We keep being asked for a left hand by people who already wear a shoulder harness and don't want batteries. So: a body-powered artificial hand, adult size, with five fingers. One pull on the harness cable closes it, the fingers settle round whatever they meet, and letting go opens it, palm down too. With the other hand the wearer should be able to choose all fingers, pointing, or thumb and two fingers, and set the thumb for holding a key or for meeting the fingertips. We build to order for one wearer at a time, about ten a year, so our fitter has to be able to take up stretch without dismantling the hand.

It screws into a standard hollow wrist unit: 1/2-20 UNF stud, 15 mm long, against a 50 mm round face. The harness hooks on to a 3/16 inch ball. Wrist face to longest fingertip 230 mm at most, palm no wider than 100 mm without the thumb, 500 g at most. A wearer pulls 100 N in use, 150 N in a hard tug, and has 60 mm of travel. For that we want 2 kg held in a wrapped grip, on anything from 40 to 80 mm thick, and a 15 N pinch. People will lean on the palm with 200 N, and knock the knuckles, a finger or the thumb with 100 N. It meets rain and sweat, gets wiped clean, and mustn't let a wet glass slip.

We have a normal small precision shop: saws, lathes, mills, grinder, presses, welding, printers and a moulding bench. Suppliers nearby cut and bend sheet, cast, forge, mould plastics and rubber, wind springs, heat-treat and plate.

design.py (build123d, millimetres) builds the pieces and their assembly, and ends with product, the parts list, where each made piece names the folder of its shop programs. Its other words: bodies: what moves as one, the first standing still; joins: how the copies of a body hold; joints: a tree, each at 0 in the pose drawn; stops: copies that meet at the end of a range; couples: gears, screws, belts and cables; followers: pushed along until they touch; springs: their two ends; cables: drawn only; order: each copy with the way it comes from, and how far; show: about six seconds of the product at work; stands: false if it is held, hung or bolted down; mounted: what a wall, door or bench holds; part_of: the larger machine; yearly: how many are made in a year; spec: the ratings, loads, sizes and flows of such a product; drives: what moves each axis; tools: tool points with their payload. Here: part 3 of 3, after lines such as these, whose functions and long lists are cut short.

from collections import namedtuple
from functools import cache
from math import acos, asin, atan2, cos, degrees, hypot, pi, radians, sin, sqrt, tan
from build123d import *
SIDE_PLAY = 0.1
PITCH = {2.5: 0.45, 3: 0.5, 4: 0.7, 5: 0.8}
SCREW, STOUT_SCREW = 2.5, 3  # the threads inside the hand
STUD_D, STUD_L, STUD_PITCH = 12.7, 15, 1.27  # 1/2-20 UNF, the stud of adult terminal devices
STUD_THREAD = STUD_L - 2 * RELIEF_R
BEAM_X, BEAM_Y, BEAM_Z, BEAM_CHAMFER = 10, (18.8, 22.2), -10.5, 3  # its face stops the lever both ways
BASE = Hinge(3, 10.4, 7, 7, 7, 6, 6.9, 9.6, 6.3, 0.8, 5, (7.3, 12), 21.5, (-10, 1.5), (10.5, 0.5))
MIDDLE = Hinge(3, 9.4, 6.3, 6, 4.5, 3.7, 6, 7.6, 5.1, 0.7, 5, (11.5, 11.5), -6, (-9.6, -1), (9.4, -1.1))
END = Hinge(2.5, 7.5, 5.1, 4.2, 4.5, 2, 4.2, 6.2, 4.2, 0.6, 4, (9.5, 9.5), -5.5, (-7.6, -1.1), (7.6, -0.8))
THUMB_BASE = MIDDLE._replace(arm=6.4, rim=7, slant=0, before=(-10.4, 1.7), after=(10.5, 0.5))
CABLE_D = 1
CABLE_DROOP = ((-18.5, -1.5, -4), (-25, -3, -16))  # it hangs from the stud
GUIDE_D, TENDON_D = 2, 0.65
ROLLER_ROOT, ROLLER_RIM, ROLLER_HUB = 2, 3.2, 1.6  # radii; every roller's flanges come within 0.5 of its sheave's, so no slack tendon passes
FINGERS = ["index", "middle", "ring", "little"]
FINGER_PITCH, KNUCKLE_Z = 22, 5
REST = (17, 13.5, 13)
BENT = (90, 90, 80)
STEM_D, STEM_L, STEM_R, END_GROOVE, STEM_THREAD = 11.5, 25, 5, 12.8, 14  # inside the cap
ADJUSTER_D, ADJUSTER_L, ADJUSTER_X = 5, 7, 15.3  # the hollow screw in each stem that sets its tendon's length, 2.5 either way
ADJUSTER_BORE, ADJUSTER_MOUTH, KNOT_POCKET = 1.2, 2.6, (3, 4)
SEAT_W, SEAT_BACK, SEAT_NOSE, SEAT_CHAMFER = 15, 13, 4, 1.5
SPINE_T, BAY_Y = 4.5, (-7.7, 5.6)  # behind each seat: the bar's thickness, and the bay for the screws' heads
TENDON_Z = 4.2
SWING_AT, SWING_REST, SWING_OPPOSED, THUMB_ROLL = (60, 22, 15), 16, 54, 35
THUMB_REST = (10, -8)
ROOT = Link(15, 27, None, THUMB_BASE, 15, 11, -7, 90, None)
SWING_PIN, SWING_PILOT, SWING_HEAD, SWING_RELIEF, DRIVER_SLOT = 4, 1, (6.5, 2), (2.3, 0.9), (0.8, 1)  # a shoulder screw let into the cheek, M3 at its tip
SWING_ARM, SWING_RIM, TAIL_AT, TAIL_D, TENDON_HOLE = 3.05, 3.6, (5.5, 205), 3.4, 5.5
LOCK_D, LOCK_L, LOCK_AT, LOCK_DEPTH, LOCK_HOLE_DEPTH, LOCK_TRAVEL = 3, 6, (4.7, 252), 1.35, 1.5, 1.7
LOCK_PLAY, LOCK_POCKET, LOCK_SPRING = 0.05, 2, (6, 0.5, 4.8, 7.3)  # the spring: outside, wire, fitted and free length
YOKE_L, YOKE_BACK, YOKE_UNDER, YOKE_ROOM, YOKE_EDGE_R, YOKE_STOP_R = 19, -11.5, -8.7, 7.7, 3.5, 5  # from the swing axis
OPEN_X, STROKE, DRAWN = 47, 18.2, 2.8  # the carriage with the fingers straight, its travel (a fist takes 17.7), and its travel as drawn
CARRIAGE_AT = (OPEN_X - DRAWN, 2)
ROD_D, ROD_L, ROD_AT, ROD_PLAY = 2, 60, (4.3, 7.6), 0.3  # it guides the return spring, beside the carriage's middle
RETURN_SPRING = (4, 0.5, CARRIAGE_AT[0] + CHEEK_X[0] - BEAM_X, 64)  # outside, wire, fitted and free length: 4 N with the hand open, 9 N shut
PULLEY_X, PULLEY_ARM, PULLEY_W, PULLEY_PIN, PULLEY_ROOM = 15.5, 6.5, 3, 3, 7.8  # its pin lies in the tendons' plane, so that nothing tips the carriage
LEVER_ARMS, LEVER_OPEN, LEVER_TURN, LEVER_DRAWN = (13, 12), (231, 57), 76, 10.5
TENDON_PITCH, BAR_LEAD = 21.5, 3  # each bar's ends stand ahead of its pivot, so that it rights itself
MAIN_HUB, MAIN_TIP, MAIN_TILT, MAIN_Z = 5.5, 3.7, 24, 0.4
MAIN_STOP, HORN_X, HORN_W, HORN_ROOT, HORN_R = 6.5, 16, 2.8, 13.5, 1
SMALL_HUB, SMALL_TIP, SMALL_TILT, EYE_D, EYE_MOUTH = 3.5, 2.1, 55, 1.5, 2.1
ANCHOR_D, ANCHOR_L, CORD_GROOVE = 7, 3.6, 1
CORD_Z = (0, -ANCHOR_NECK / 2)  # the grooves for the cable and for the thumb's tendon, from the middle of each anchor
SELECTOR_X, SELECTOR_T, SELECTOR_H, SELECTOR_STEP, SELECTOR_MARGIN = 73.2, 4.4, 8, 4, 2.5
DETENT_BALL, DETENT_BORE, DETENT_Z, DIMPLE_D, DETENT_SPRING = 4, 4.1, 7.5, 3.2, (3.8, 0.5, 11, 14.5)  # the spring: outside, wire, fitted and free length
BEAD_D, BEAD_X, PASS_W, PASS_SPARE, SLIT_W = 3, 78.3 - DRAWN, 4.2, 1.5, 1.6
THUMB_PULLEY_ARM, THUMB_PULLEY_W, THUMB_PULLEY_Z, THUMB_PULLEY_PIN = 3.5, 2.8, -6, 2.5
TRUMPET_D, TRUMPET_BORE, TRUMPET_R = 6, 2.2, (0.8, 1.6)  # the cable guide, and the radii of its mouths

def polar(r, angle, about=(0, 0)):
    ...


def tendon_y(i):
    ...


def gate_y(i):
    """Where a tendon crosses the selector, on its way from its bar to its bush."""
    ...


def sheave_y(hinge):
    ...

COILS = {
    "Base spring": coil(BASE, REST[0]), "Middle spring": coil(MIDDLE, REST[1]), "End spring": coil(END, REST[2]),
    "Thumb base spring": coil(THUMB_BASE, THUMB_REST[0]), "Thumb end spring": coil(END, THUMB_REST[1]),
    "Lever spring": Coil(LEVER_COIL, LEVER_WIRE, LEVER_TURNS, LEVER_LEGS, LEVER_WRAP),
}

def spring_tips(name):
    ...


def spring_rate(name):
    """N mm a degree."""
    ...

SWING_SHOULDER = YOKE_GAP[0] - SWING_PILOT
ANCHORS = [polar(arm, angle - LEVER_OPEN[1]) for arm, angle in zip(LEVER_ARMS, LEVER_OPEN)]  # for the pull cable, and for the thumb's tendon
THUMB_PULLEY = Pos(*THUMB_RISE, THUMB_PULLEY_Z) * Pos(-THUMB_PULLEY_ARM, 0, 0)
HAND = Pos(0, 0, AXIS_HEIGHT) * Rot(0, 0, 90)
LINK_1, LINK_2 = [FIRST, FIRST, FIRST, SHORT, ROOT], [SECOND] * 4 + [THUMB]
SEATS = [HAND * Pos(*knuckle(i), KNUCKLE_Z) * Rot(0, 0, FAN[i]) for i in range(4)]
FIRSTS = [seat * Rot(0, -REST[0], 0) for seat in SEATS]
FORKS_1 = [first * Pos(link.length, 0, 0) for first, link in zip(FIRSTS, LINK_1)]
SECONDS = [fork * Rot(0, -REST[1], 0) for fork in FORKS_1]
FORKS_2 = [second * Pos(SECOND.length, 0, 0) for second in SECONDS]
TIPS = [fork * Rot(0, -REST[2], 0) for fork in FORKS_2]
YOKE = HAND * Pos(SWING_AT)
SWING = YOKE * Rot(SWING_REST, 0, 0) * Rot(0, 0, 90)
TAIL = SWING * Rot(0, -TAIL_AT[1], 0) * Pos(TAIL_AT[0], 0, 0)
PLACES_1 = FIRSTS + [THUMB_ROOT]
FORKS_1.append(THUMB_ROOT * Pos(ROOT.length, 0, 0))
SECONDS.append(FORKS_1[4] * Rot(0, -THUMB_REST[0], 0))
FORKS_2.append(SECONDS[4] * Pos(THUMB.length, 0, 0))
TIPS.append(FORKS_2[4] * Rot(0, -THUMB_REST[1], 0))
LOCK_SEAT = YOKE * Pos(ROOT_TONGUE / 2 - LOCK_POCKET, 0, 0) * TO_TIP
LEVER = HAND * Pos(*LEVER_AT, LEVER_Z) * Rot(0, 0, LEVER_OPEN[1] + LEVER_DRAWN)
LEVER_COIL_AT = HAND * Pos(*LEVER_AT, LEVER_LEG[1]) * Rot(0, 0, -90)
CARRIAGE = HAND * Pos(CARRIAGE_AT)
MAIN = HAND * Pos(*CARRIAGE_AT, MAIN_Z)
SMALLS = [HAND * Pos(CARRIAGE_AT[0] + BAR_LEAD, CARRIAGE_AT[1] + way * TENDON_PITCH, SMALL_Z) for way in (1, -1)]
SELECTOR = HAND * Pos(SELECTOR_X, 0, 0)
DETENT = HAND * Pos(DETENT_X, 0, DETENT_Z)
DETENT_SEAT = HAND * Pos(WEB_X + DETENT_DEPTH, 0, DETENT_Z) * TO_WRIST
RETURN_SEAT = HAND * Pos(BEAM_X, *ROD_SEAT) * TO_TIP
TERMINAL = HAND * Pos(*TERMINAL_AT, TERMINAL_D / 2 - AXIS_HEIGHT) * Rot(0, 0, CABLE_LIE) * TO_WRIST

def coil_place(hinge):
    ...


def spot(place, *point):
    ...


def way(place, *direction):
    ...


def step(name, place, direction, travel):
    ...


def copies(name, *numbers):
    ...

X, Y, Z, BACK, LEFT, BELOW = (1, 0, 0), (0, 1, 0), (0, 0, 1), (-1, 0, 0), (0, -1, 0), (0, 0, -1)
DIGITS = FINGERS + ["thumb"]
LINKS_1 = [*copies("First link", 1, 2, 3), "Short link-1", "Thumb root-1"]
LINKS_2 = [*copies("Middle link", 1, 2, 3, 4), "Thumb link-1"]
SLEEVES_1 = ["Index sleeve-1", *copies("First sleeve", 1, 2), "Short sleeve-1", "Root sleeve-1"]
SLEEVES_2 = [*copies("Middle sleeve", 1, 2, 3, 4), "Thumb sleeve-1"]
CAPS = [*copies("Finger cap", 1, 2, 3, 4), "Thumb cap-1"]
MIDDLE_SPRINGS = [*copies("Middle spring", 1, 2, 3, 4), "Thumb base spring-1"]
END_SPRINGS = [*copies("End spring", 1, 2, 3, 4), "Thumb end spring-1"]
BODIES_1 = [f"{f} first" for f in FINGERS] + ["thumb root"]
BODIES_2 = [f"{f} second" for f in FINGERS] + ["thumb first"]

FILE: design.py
BODIES_3 = [f"{d} tip" for d in DIGITS]
HINGES_2 = [f"{f} middle" for f in FINGERS] + ["thumb base"]
MIDDLE_SPOOLS = [*copies("Middle spool", 1, 2, 3, 4), "Thumb spool-1"]


def free_rates(*joints):
    """Degrees a mm of tendon at each joint (hinge, spring) of a digit that touches nothing."""
    give = [hinge.arm / spring_rate(name) for hinge, name in joints]
    travel = sum(hinge.arm * radians(turn) for (hinge, _), turn in zip(joints, give))
    return [turn / travel for turn in give]


# The ratios are those of the empty hand, with the thumb at the side or opposed, and the lever's are its means. On an object the joints have none:
# it shares out each tendon's travel, the bars share the carriage's, and the selector holds fingers back
PULL = LEVER_TURN - LEVER_DRAWN
FINGER_RATES = free_rates((BASE, "Base spring"), (MIDDLE, "Middle spring"), (END, "End spring"))
THUMB_DRAW = polar(LEVER_ARMS[1], LEVER_OPEN[1] + LEVER_DRAWN)[0] - polar(LEVER_ARMS[1], LEVER_OPEN[1] + LEVER_TURN)[0]  # of its tendon
THUMB_RATES = [rate * THUMB_DRAW / PULL for rate in free_rates((THUMB_BASE, "Thumb base spring"), (END, "Thumb end spring"))]
# Carriage and lever are listed as far as the base joints' stops; their last 1.9 mm and 14 degrees curl the outer joints into the fist
CLOSING, THUMB_CLOSING = (BENT[0] - REST[0]) / FINGER_RATES[0], (ROOT.bent - THUMB_REST[0]) / THUMB_RATES[0]
HALF_SHUT = 6.8  # about where the bars tilt furthest
FINGERS_SHUT, KEY_PINCH, TIP_PINCH = {"carriage": CLOSING, "pull": 35}, {"pull": 41}, {"carriage": 7.2, "pull": 21}


def wrapped(turns):
    """Points of a tendon that passes over (radius > 0) and under (radius < 0) round guides in the plane of the first one."""
    home = turns[0][0].inverse()
    discs = []
    for place, (x, z), r, *_ in turns:
        at = (home * place * Pos(x, 0, z)).position
        discs.append((at.X, at.Z, r))
    points = []
    for k, (a, b) in enumerate(zip(discs, discs[1:])):
        normal = degrees(atan2(b[1] - a[1], b[0] - a[0]) + acos((a[2] - b[2]) / hypot(b[0] - a[0], b[1] - a[1])))
        heading = way(turns[0][0], sin(radians(normal)), 0, -cos(radians(normal)))
        for disc, turn, body in ((a, turns[k], turns[k][5]), (b, turns[k + 1], turns[k + 1][4])):
            u, v = polar(disc[2], normal, disc)
            points.append([body, spot(turns[0][0], u, turn[3], v), heading])
    return points


BENEATH = -ROLLER_ROOT - TENDON_D / 2


def joint_turns(hinge, fork, tongue, near, far):
    y = sheave_y(hinge)
    return [(fork, hinge.before, BENEATH, y, near, near), (fork, (0, 0), hinge.arm, y, near, far), (tongue, hinge.after, BENEATH, y, far, far)]


def digit_tendon(i, turns):
    """From under its first roller to the knot in the adjuster."""
    tip, mouth = BODIES_3[i], ADJUSTER_X + (ADJUSTER_MOUTH - ADJUSTER_BORE) / 2
    turns = [*turns, *joint_turns(LINK_2[i].near, FORKS_1[i], SECONDS[i], BODIES_1[i], BODIES_2[i]), *joint_turns(END, FORKS_2[i], TIPS[i], BODIES_2[i], tip),
             (TIPS[i], (mouth, BENEATH), -BENEATH, 0, tip, tip)]
    place, (x, z), _, y, body, _ = turns[0]
    return [[body, spot(place, x, y, z + BENEATH), way(place, *X)], *wrapped(turns), [tip, spot(TIPS[i], mouth, 0, 0), way(TIPS[i], *X)],
            [tip, spot(TIPS[i], ADJUSTER_X + ADJUSTER_L - KNOT_POCKET[1], 0, 0), way(TIPS[i], *X)]]


def finger_tendon(i):
    ahead, eye = way(HAND, *X), CARRIAGE_AT[0] + 2 * BAR_LEAD + SMALL_TIP
    return [[f"small bar {1 + i // 2}", spot(HAND, eye, tendon_y(i), TENDON_Z), ahead], ["carriage", spot(HAND, BEAD_X - BEAD_D, gate_y(i), TENDON_Z), ahead],
            [f"{FINGERS[i]} ball", spot(HAND, BEAD_X, gate_y(i), TENDON_Z), ahead],
            ["palm", spot(SEATS[i], -SEAT_BACK - SPINE_T / 2, sheave_y(BASE), TENDON_Z - KNUCKLE_Z), way(SEATS[i], *X)],
            *digit_tendon(i, joint_turns(BASE, SEATS[i], FIRSTS[i], "palm", BODIES_1[i]))]


def from_anchor(n, d, toward):
    """A cord's first point: it leaves the loop round its anchor in line with the next one."""
    middle = Vector(spot(LEVER, *ANCHORS[n], CORD_Z[n] - ANCHOR_L / 2))
    run = (Vector(toward) - middle).normalized()
    return ["lever", list(middle + run * (ANCHOR_D / 2 - CORD_GROOVE + d / 2)), list(run)]


def round_wheel(body, place, r, angle, sense):
    """A cord's point on a wheel in the plane of x and z; it runs from x to z if sense is 1."""
    (x, z), (u, w) = polar(r, angle), polar(1, angle + 90 * sense)
    return [body, spot(place, x, 0, z), way(place, u, 0, w)]


def thumb_tendon():
    """It is as long with the thumb opposed as with it at the side."""
    under, rising = (round_wheel("palm", HAND * THUMB_PULLEY, THUMB_PULLEY_ARM, angle, 1) for angle in (-90, 0))
    x, _, z = (SWING.inverse() * Pos(*rising[1])).position
    root = BODIES_1[4]
    swing = wrapped([(SWING, (x, z), 0, 0, "palm", "palm"), (SWING, polar(*TAIL_AT), -(TAIL_D + TENDON_D) / 2, 0, root, root), (SWING, (0, 0), SWING_ARM, 0, root, root)])
    return [from_anchor(1, TENDON_D, under[1]), under, rising, *swing[1:], *(round_wheel(root, SWING, SWING_ARM, angle, -1) for angle in (155, 80)), *digit_tendon(4, [])]


def pull_cable():
    pulley = [round_wheel("carriage", CARRIAGE * Pos(PULLEY_X, 0, TENDON_Z), PULLEY_ARM, angle, 1) for angle in (-82, 10, 101)]
    return [from_anchor(0, CABLE_D, pulley[0][1]), *pulley, ["palm", spot(HAND, BEAM_X - TRUMPET_R[1], 0, (TRUMPET_BORE - CABLE_D) / 2 - 0.1), way(HAND, -1, 0, -0.1)],
            ["palm", spot(HAND, 0, 0, 0), way(HAND, *BACK)], ["palm", spot(HAND, 1 - STUD_L, 0, 0), way(HAND, *BACK)],
            *(["palm", spot(HAND, *point), way(HAND, *(Vector(CABLE_DROOP[1]) - Vector(CABLE_DROOP[0])).normalized())] for point in CABLE_DROOP),
            ["palm", spot(TERMINAL, 0, 0, -6), way(TERMINAL, *Z)], ["terminal", spot(TERMINAL, 0, 0, 0), way(TERMINAL, *Z)]]


def spring(copy, place, first, second):
    tips = [spot(place, *tip) for tip in spring_tips(copy.split("-")[0])]
    return {"copy": copy, "from": [first, tips[0]], "to": [second, tips[1]]}


def hinge(name, on, moves, place, axis, span, **more):
    return {"name": name, "type": "hinge", "on": on, "moves": moves, "at": spot(place, 0, 0, 0), "axis": way(place, *axis), "range": span, **more}


def slide(name, on, moves, place, axis, span, **more):
    return {**hinge(name, on, moves, place, axis, span, **more), "type": "slide"}


def group(name, *parts):
    return {"group": name, "steps": [{"put": [parts[0]]}, *parts[1:]]}


def guides(i):
    """The guide pins of a digit's three links."""
    n = i + 1
    return [f"First guide-{n}", f"Second guide-{n}"] if i < 4 else ["Root guide-1"], [f"Third guide-{n}", f"Fourth guide-{n}"], [f"Tendon pin-{n}"]


def rollers(i):
    """The rollers on them."""
    middle, end = (copies(name, 2 * i + 1, 2 * i + 2) for name in ("Middle roller", "Guide roller"))
    return [f"Base roller-{i + 1}"] * (i < 4) + middle[:1], [middle[1], end[0]], end[1:]

def digit_steps(i):
    """A digit is built from its tip: spring on spool, both into the tongue, the next fork over them, and the pin.
    A slave pin as long as the tongue is wide holds spool and spring until the joint's pin drives it out."""
    n, d, pins, wheels = i + 1, DIGITS[i], guides(i), rollers(i)
    wound = lambda kind, arbor, wire, place: group(f"{d} {kind} coil", arbor, step(wire, place, LEFT, 8))
    rigged = lambda k, place: [step(wheels[k], place, Z, 14), step(pins[k], place, Y, 18)]
    aside = [wound("end", f"End spool-{n}", END_SPRINGS[i], FORKS_2[i]), wound("middle", MIDDLE_SPOOLS[i], MIDDLE_SPRINGS[i], FORKS_1[i]),
             group(f"{d} link 2", LINKS_2[i], *rigged(1, SECONDS[i]), step(SLEEVES_2[i], SECONDS[i], BACK, 45)),
             group(f"{d} link 1", LINKS_1[i], *rigged(0, PLACES_1[i]), step(SLEEVES_1[i], PLACES_1[i], BACK, 55))]
    steps_ = [*rigged(2, TIPS[i]), step(f"Tendon adjuster-{n}", TIPS[i], X, 12), step(f"@{d} end coil", TIPS[i], BACK, 18),
              step(f"@{d} link 2", SECONDS[i], BACK, 20), step(f"End pin-{n}", FORKS_2[i], Y, 18), step(f"@{d} middle coil", SECONDS[i], BACK, 20),
              step(f"@{d} link 1", PLACES_1[i], BACK, 25), step(f"Middle pin-{n}", FORKS_1[i], Y, 18)]
    if i < 4:
        aside += [wound("base", f"Base spool-{n}", f"Base spring-{n}", SEATS[i]),
                  group(f"{d} seat", f"Knuckle seat-{n}", step(f"Seat roller-{n}", SEATS[i], BACK, 8), step(f"Seat guide-{n}", SEATS[i], Y, 18))]
        steps_ += [step(f"@{d} base coil", FIRSTS[i], BACK, 22), {"put": [f"@{d} seat"], "from": way(SEATS[i] * Rot(0, BASE.slant, 0), *BACK), "travel": 22},
                   step(f"Base pin-{n}", SEATS[i], Y, 18)]
    return [*aside, group(d, f"End link-{n}", *steps_)]


def thread(d, start, end, male=False, pitch=None):
    return {"male": male, "d": d, "pitch": pitch or PITCH[d], "from": start, "to": end}


TEAL, BLUE, GREY, PALE = "#5fb3b6 rubber", "#2568c8 plastic", "#b3aa99 anodised aluminium", "#d3cabc anodised aluminium"
STRONG, PLAIN, BRASS, ACETAL, RUBBER = "aluminium 7075-T6", "aluminium 6061-T6", "brass C360", "acetal (POM)", "rubber"  # the rubber is press-cured nitrile, Shore 50 A
STEEL, HARD_STEEL, RIVET_BRASS = "stainless steel 303", "stainless steel 420", "brass C260"
MADE = [
    (["First link", "Short link", "Middle link", "End link", "Thumb link", "Carriage"], STRONG, GREY),
    (["Knuckle seat", "End spool"], STRONG, PALE),
    (["Knuckle bar"], PLAIN, PALE),
    (["Wrist plate", "Thumb root", "Thumb frame", "Base plate", "Lever", "Main bar", "Small bar", "Tendon adjuster"], STRONG, "anodised aluminium"),
    (["Wrist bracket", "Pulley block"], PLAIN, "aluminium"),
    (["Middle spool", "Thumb spool", "Swing sheave", "Seat roller", "Base roller", "Middle roller", "Guide roller"], STRONG, "black anodised aluminium"),
    (["Selector", "Selector knob"], PLAIN, "black anodised aluminium"),
    (["Lever bush", "Bar washer", "Selector bush", "Thumb pulley", "Cable pulley", "Cable guide", "Tendon bush", "Tail roller"], BRASS, "brass"),
    (["Bar pivot"], RIVET_BRASS, "brass"),
    (["Lever post", "Cable anchor", "Thumb anchor", "Spring rod"], STEEL, "stainless steel"),
    (["Swing pivot"], HARD_STEEL, "stainless steel"),
    (["Base spool"], ACETAL, "black plastic"),
    ([*COILS, "Detent spring", "Lock spring", "Carriage spring"], "stainless spring steel 301", "stainless steel"),
    (["Palm frame", "Back shell"], "ABS", BLUE),
    (["Palm pad", "Back pad", "Finger cap", "Thumb cap", "Index sleeve", "First sleeve", "Short sleeve", "Middle sleeve", "Root sleeve", "Thumb sleeve"], RUBBER, TEAL),
]
BOUGHT = {  # pins and screws are stainless; every screw in metal takes thread locker, the adjusters a weak one
    "ISO2338 3x14": ["Base pin", "Middle pin"], "ISO2338 3x12": ["Carriage pin"], "ISO2338 2.5x12": ["End pin", "Retaining pin"], "ISO2338 2.5x10": ["Pulley pin"],
    "ISO2338 2x6": ["Tail pin", "Interlock pin"], "ISO2338 2x10": ["Tendon pin"], "ISO2338 2x12": ["Root guide"],
    "ISO2338 2x14": ["Seat guide", "First guide", "Second guide", "Third guide", "Fourth guide"],
    "ISO4762 M2.5x10": ["Seat screw", "Long shell screw", "Selector screw"], "ISO4762 M2.5x6": ["Shell screw"],
    "ISO10642 M2.5x10": ["Plate screw"], "ISO10642 M2.5x6": ["Frame screw"], "ISO10642 M2.5x5": ["Anchor screw"],
    "ISO10642 M3x10": ["Bracket screw"], "ISO10642 M3x16": ["Thumb screw"], "ISO7380 M3x20": ["Post screw"], "ISO7380 M2.5x5": ["Carriage screw"],
    "ISO7089 M2.5": ["Carriage washer"], "INSERT M2.5x4": ["Insert"], "BALL 4": ["Detent ball"],
}
pieces = {name: {"folder": name.lower().replace(" ", "_"), "material": material, "finish": finish} for names, material, finish in MADE for name in names}
pieces |= {name: {"bought": size, "finish": "brass" if name == "Insert" else "stainless steel"} for size, names in BOUGHT.items() for name in names}
pieces["Wrist screw"] = {"bought": "DIN 963 M4x10 slotted countersunk screw, A2", "material": "stainless steel 304", "finish": "stainless steel",
                         "threads": [thread(4, [0, 0, -2.2], [0, 0, -10], True)]}
pieces["Lock pin"] = {"bought": "hardened dowel pin 3 m6 x 6, ISO 8734 C1", "material": HARD_STEEL, "finish": "stainless steel"}
pieces["Tendon ball"] = {"bought": "brass ball stop 3 mm, crimped over a knot in the tendon", "material": "brass C260", "finish": "brass"}
pieces["Cable terminal"] = {"bought": "3/16 inch ball terminal, swaged over a knot in the cable", "material": "stainless steel 304", "finish": "stainless steel"}
pieces["Bar pivot"]["set"] = True
pieces["Wrist plate"]["threads"] = [thread(STUD_D, [-STUD_L, 0, 0], [STUD_THREAD - STUD_L, 0, 0], True, STUD_PITCH)]
pieces["Swing pivot"]["threads"] = [thread(STOUT_SCREW, [-YOKE_L / 2, 0, 0], [SWING_SHOULDER - SWING_RELIEF[1], 0, 0], True)]
pieces["Thumb frame"]["threads"] = [thread(STOUT_SCREW, [-YOKE_L / 2, 0, 0], [SWING_SHOULDER, 0, 0])]
pieces["Tendon adjuster"]["threads"] = [thread(ADJUSTER_D, [0, 0, 0], [ADJUSTER_L, 0, 0], True)]
pieces["End link"]["threads"] = [thread(ADJUSTER_D, [STEM_L, 0, 0], [END_GROOVE, 0, 0])]

# Spools, rollers and pulleys idle on their pins, and are listed with the body that holds them
bodies = {"palm": []}
joins, joints, stops, couples, springs = [], [], [], [], []
for i, digit in enumerate(DIGITS):
    n, (drive, rest, rates) = i + 1, ("carriage", REST, FINGER_RATES) if i < 4 else ("pull", THUMB_REST, THUMB_RATES)
    spans = [[link.opened - at, link.bent - at] for link, at in zip((LINK_1[i], LINK_2[i]), rest[-2:])]
    one, two, three = BODIES_1[i], BODIES_2[i], BODIES_3[i]
    for k, (body, core, held, inside) in enumerate(((one, LINKS_1[i], [SLEEVES_1[i], f"Middle pin-{n}"], [MIDDLE_SPOOLS[i], MIDDLE_SPRINGS[i]]),
                                                    (two, LINKS_2[i], [SLEEVES_2[i], f"End pin-{n}"], [f"End spool-{n}", END_SPRINGS[i]]),
                                                    (three, f"End link-{n}", [CAPS[i]], [f"Tendon adjuster-{n}"]))):
        bodies[body] = [core, *held, *guides(i)[k], *rollers(i)[k], *inside]
        joins += [[copy, core, "press"] for copy in held[1:] + guides(i)[k]]  # the 2 mm pins are a push fit under the rubber
        joins.append([held[0], core, "snap" if held[0] in CAPS else "glue"])
    chain = [(HINGES_2[i], one, two, FORKS_1[i], spans[0], LINKS_1[i], LINKS_2[i]), (f"{digit} end", two, three, FORKS_2[i], spans[1], LINKS_2[i], f"End link-{n}")]
    springs += [spring(MIDDLE_SPRINGS[i], FORKS_1[i] * coil_place(LINK_2[i].near), one, two), spring(END_SPRINGS[i], FORKS_2[i] * coil_place(END), two, three)]
    if i < 4:
        chain.insert(0, (f"{digit} base", "palm", one, SEATS[i], [-REST[0], BENT[0] - REST[0]], f"Knuckle seat-{n}", LINKS_1[i]))
        joins += [[f"Base pin-{n}", f"Knuckle seat-{n}", "press"], [f"Seat guide-{n}", f"Knuckle seat-{n}", "press"]]
        springs.append(spring(f"Base spring-{n}", SEATS[i] * coil_place(BASE), "palm", one))
    else:
        bodies[one] += ["Swing sheave-1", "Tail roller-1", "Tail pin-1"]
        joints.append({**hinge("thumb swing", "palm", one, YOKE, X, {"slide": [0, LOCK_TRAVEL], "turn": [0, SWING_OPPOSED]}), "type": "turn-slide",
                       "holds_by": ["Lock pin-1", "Thumb root-1"], "after": {"thumb swing.slide": LOCK_TRAVEL}})
        stops += [{"joint": f"thumb swing.{move}", "at": at, "between": ["Thumb root-1", "Thumb frame-1"]}
                  for move, end in (("slide", LOCK_TRAVEL), ("turn", SWING_OPPOSED)) for at in (0, end)]
    for (name, on, moves, place, span, fork, tongue), rate in zip(chain, rates):
        joints.append(hinge(name, on, moves, place, LEFT, span))
        stops += [{"joint": name, "at": at, "between": [tongue, fork]} for at in span]
        couples.append({"follows": name, "drive": drive, "ratio": rate, "cable": True})

bodies |= {
    "lever": ["Lever-1", "Lever bush-1", "Cable anchor-1", "Thumb anchor-1", *copies("Anchor screw", 1, 2)],
    "carriage": ["Carriage-1", "Cable pulley-1", "Carriage pin-1", "Retaining pin-1", "Carriage washer-1", "Carriage screw-1"],
    **{f"{f} ball": [f"Tendon ball-{i + 1}"] for i, f in enumerate(FINGERS)},
    "main bar": ["Main bar-1", *copies("Bar pivot", 1, 2), *copies("Bar washer", 1, 2)], "small bar 1": ["Small bar-1"], "small bar 2": ["Small bar-2"],
    "selector": ["Selector-1", "Selector bush-1", "Selector knob-1", *copies("Selector screw", 1, 2), "Interlock pin-1"], "selector ball": ["Detent ball-1"],
    "terminal": ["Cable terminal-1"],
}
# But for the main bar's horn, the balance bars have no stops: they tilt until a finger is shut or held. Their ranges are those of a grasp with one finger, or two, held open
DRAWN_BACK = {"after": {"carriage": HALF_SHUT}, "holds_by": "load"}
joints += [
    hinge("pull", "palm", "lever", LEVER, Z, [-LEVER_DRAWN, THUMB_CLOSING], holds_by="load"),
    slide("carriage", "palm", "carriage", CARRIAGE * Pos(PULLEY_X, 0, 0), BACK, [-DRAWN, CLOSING], holds_by="load"),
    # The terminal hangs on the cable alone, and goes where the harness draws it: twice the carriage's travel. The lever's 16 mm come on top
    slide("harness", "palm", "terminal", TERMINAL, Z, [-2 * DRAWN, 2 * CLOSING], slack=True),
    hinge("main balance", "carriage", "main bar", MAIN, Z, [-MAIN_STOP, MAIN_TILT], **DRAWN_BACK),
    *(hinge(f"balance {n}", "main bar", f"small bar {n}", SMALLS[n - 1], Z, [-SMALL_TILT, SMALL_TILT], **DRAWN_BACK) for n in (1, 2)),
    slide("selector", "palm", "selector", SELECTOR, Y, [-SELECTOR_STEP, SELECTOR_STEP], holds_by=["Detent ball-1", "Selector-1"], after={"carriage": -DRAWN}),
    slide("selector detent", "palm", "selector ball", DETENT, X, [0, 0.8]),
    # Each ball hangs on its tendon alone, and goes with the carriage only while no finger is held
    *({"name": f"{f} ball", "type": "hinge", "on": "carriage", "moves": f"{f} ball", "at": spot(HAND, BEAD_X, gate_y(i), TENDON_Z), "axis": way(HAND, *X), "slack": True}
      for i, f in enumerate(FINGERS)),
]
stops += [{"joint": "carriage", "at": -DRAWN, "between": ["Carriage-1", "Base plate-1"]}, {"joint": "main balance", "at": -MAIN_STOP, "between": ["Main bar-1", "Carriage-1"]},
          {"joint": "pull", "at": -LEVER_DRAWN, "between": ["Lever-1", "Wrist bracket-1"]},
          *({"joint": "selector", "at": at, "between": ["Selector bush-1", "Base plate-1"]} for at in (-SELECTOR_STEP, SELECTOR_STEP))]
couples.append({"follows": "harness", "drive": "carriage", "ratio": 2, "cable": True})
springs += [spring("Lever spring-1", LEVER_COIL_AT, "palm", "lever"),
            {"copy": "Lock spring-1", "from": ["thumb root", spot(LOCK_SEAT, 0, 0, 0)], "to": ["palm", spot(LOCK_SEAT, 0, 0, LOCK_SPRING[2])]},
            {"copy": "Carriage spring-1", "from": ["palm", spot(RETURN_SEAT, 0, 0, 0)], "to": ["carriage", spot(RETURN_SEAT, 0, 0, RETURN_SPRING[2])]},
            {"copy": "Detent spring-1", "from": ["palm", spot(DETENT_SEAT, 0, 0, 0)], "to": ["selector ball", spot(DETENT_SEAT, 0, 0, DETENT_SPRING[2])]}]
joins += [
    ["Lever bush-1", "Lever-1", "press"], ["Carriage pin-1", "Carriage-1", "press"], ["Retaining pin-1", "Carriage-1", "press"], ["Pulley pin-1", "Pulley block-1", "press"],
    *([copy, "Thumb frame-1", "press"] for copy in copies("Lock pin", 1, 2, 3)), ["Cable guide-1", "Wrist bracket-1", "press"],
    ["Spring rod-1", "Wrist bracket-1", "glue"], ["Tail pin-1", "Thumb root-1", "glue"], ["Interlock pin-1", "Selector-1", "glue"],
    ["Palm pad-1", "Palm frame-1", "glue"], ["Back pad-1", "Back shell-1", "glue"],
    *([copy, "Knuckle bar-1", "press"] for copy in copies("Tendon bush", 1, 2, 3, 4)), *([copy, "Main bar-1", how] for copy in copies("Bar pivot", 1, 2) for how in ("press", "stake")),
    *([copy, "Palm frame-1", "press"] for copy in copies("Insert", 1, 2, 3, 4))]  # the knurled inserts are melted in

# The tendons are threaded as each digit is built, tied to bars and lever, and set by their adjusters before the caps go on last.
# A cap is peeled off its groove again when a tendon has bedded in. Cords have no step here
order = [
    *(s for i in range(5) for s in digit_steps(i)),
    group("knuckles", "Knuckle bar-1", *(s for i in range(4) for s in (
        step(f"Tendon bush-{i + 1}", SEATS[i], X, 25), step(f"@{FINGERS[i]}", SEATS[i], X, 25), step(copies("Seat screw", 2 * i + 1, 2 * i + 2), SEATS[i], BACK, 14))),
          step("Detent spring-1", HAND, BACK, 16), step("Detent ball-1", HAND, BACK, 6)),
    group("thumb with sheave", "@thumb", step("Swing sheave-1", SWING, BACK, 15), step("Tail roller-1", TAIL, X, 6), step("Tail pin-1", TAIL, LEFT, 10)),
    group("thumb unit", "Thumb frame-1", step(copies("Lock pin", 1, 2, 3), HAND, BACK, 8),
          {"put": ["@thumb with sheave"], "path": [way(HAND, LOCK_TRAVEL - SIDE_PLAY, 0, 0), [0, 0, 20]]},
          step("Lock spring-1", HAND, X, 10), step("Swing pivot-1", HAND, X, 22)),
    group("lever", "Lever-1", step("Lever bush-1", HAND, BELOW, 5), step("Lever spring-1", HAND, BELOW, 12),
          step(["Cable anchor-1", "Thumb anchor-1"], HAND, BELOW, 12), step(copies("Anchor screw", 1, 2), HAND, Z, 8)),
    group("balance", "Main bar-1", step(copies("Bar washer", 1, 2), HAND, Z, 4), step(copies("Small bar", 1, 2), HAND, Z, 6), step(copies("Bar pivot", 1, 2), HAND, Z, 8)),
    group("bracket", "Wrist bracket-1", step("Cable guide-1", HAND, X, 25)),
    group("carriage", "Carriage-1", step("Cable pulley-1", HAND, Z, 15), step("Carriage pin-1", HAND, Y, 14)),
    group("thumb pulley", "Pulley block-1", step("Thumb pulley-1", HAND, Z, 10), step("Pulley pin-1", HAND * THUMB_PULLEY, LEFT, 15)),
    group("selector", "Selector-1", step("Interlock pin-1", HAND, BELOW, 7)),
    group("palm cover", "Palm frame-1", step("Insert-1", HAND, Y, 9), step("Insert-2", HAND, LEFT, 9), step(copies("Insert", 3, 4), HAND, BELOW, 6), step("Palm pad-1", HAND, Z, 15)),
    group("back cover", "Back shell-1", step("Back pad-1", HAND, BELOW, 25)),
    {"put": ["Base plate-1"]},
    step("@bracket", HAND, BACK, 25), step(copies("Bracket screw", 1, 2, 3, 4, 5), HAND, BELOW, 13),
    {"put": ["@lever"], "path": [way(HAND, 6, 0, 0), [0, 0, -15]]}, step("Lever post-1", HAND, BELOW, 18), step("Post screw-1", HAND, BELOW, 24),
    step("@carriage", HAND, Z, 15), step("Retaining pin-1", HAND, LEFT, 14),
    step("@balance", HAND, Z, 12), step("Carriage washer-1", HAND, Z, 5), step("Carriage screw-1", HAND, Z, 9),
    step("Carriage spring-1", HAND, Z, 10), step("Spring rod-1", HAND, BACK, ROD_L + 2),
    step("@knuckles", HAND, Z, 20), step(copies("Plate screw", 1, 2, 3), HAND, BELOW, 13),
    {"put": ["@selector"], "path": [way(HAND, -1, 0, 0), [0, 0, 15]]}, step(["Selector bush-1", "Selector knob-1"], HAND, BELOW, 8), step(copies("Selector screw", 1, 2), HAND, BELOW, 28),
    {"put": copies("Tendon ball", 1, 2, 3, 4), "path": [way(HAND, -7, 0, 0), [0, 0, 15]]},
    step("@palm cover", HAND, Z, 30), step("Frame screw-1", HAND, Y, 9), step("Frame screw-2", HAND, LEFT, 9),
    step("@thumb unit", HAND, Z, 30), step("@thumb pulley", HAND, BELOW, 12), step(copies("Thumb screw", 1, 2), HAND, BELOW, 19),
    step("Wrist plate-1", HAND, BACK, 10), step(copies("Wrist screw", 1, 2, 3, 4), HAND, BACK, 14), step("Cable terminal-1", TERMINAL, Z, 8),
    step("@back cover", HAND, BELOW, 25), step(copies("Long shell screw", 1, 2) + copies("Shell screw", 1, 2), HAND, BELOW, 28),
    *(step(cap, tip, X, 25) for cap, tip in zip(CAPS, TIPS)),
]

OPEN = {"carriage": -DRAWN, "pull": -LEVER_DRAWN}
product = {
    "name": "Underactuated prosthetic hand",
    "yearly": 10,
    "pieces": pieces,
    "bodies": bodies,
    "joins": joins,
    "joints": joints,
    "stops": stops,
    "couples": couples,
    "followers": [{"joint": "selector detent", "between": ["Detent ball-1", "Selector-1"], "toward": -1}],
    "springs": springs,
    # No electrics: the wearer's shoulder pulls the 1 mm cable by 32 for a tip pinch and 45 for a key pinch, with 100 N at work. It and the five 0.65 mm tendons are polyethylene braid;
    # its plain end threads in from outside. The loops and knots at anchors, bars and adjusters are not drawn
    "cables": [{"d": CABLE_D, "finish": "light grey plastic", "through": pull_cable()},
               *({"d": TENDON_D, "finish": "white plastic", "through": finger_tendon(i)} for i in range(4)),
               {"d": TENDON_D, "finish": "white plastic", "through": thumb_tendon()}],
    "order": order,
    "show": [{"move": FINGERS_SHUT, "seconds": 1}, {"move": KEY_PINCH, "seconds": 0.4}, {"move": OPEN, "seconds": 0.9},
             {"move": {"thumb swing.slide": LOCK_TRAVEL}, "seconds": 0.2}, {"move": {"thumb swing.turn": SWING_OPPOSED}, "seconds": 0.6}, {"move": {"thumb swing.slide": 0}, "seconds": 0.2},
             {"move": TIP_PINCH, "seconds": 1.1}, {"move": OPEN, "seconds": 0.7},
             {"move": {"thumb swing.slide": LOCK_TRAVEL, "selector": SELECTOR_STEP}, "seconds": 0.3}, {"move": {"thumb swing.turn": 0, "selector": 0}, "seconds": 0.5},
             {"move": {"thumb swing.slide": 0, "carriage": 0, "pull": 0}, "seconds": 0.4}],
    "drives": [],
    "tools": [{"on": "Palm pad-1", "at": spot(HAND, 90, 0, 40), "payload_kg": 2}],
    "stands": False,
    "mounted": ["Wrist plate-1"],
    "part_of": "prosthetic arm",
    # At 100 N on the cable, less friction, each finger's tendon pulls with 42 N in a grasp, index and middle with 67 N in a pinch, and the thumb's with 65 to 75 N.
    # Less the springs, that is 0.2 N m at a knuckle in a grasp, a three-digit pinch of 10 N (15 N at 140 N), and 0.38 N m at the thumb's base.
    # The loads are a hard pull on the cable, a lean on the palm, and a knock on the knuckles, on a finger and on the thumb.
    "spec": {"grams": 460, "mates": [["Wrist plate-1", "1/2-20"]],
             "work": [{"drive": "harness", "by": "arm", "out": "carriage", "travel": DRAWN + CLOSING, "newtons": 4 * 42},
                      {"drive": "harness", "by": "arm", "out": "index base", "travel": FINGER_RATES[0] * (DRAWN + CLOSING), "newtons": 200},
                      {"drive": "pull", "by": "arm", "out": "thumb base", "travel": THUMB_RATES[0] * (LEVER_DRAWN + THUMB_CLOSING), "newtons": 380}],
             "loads": [{"on": "Cable anchor-1", "newtons": 150, "way": pull_cable()[0][2]}, {"on": "Cable pulley-1", "newtons": 2 * 150, "way": way(HAND, *BACK)},
                       {"on": "Palm pad-1", "newtons": 200, "way": BELOW}, {"on": "Knuckle bar-1", "newtons": 100, "way": Z},
                       {"on": "First link-2", "newtons": 100, "way": way(FIRSTS[1], *Z), "at": spot(FORKS_1[1], 0, 0, 0)},
                       {"on": "Thumb link-1", "newtons": 100, "way": way(SWING, *Z), "at": spot(FORKS_2[4], 0, 0, 0)}]},
}
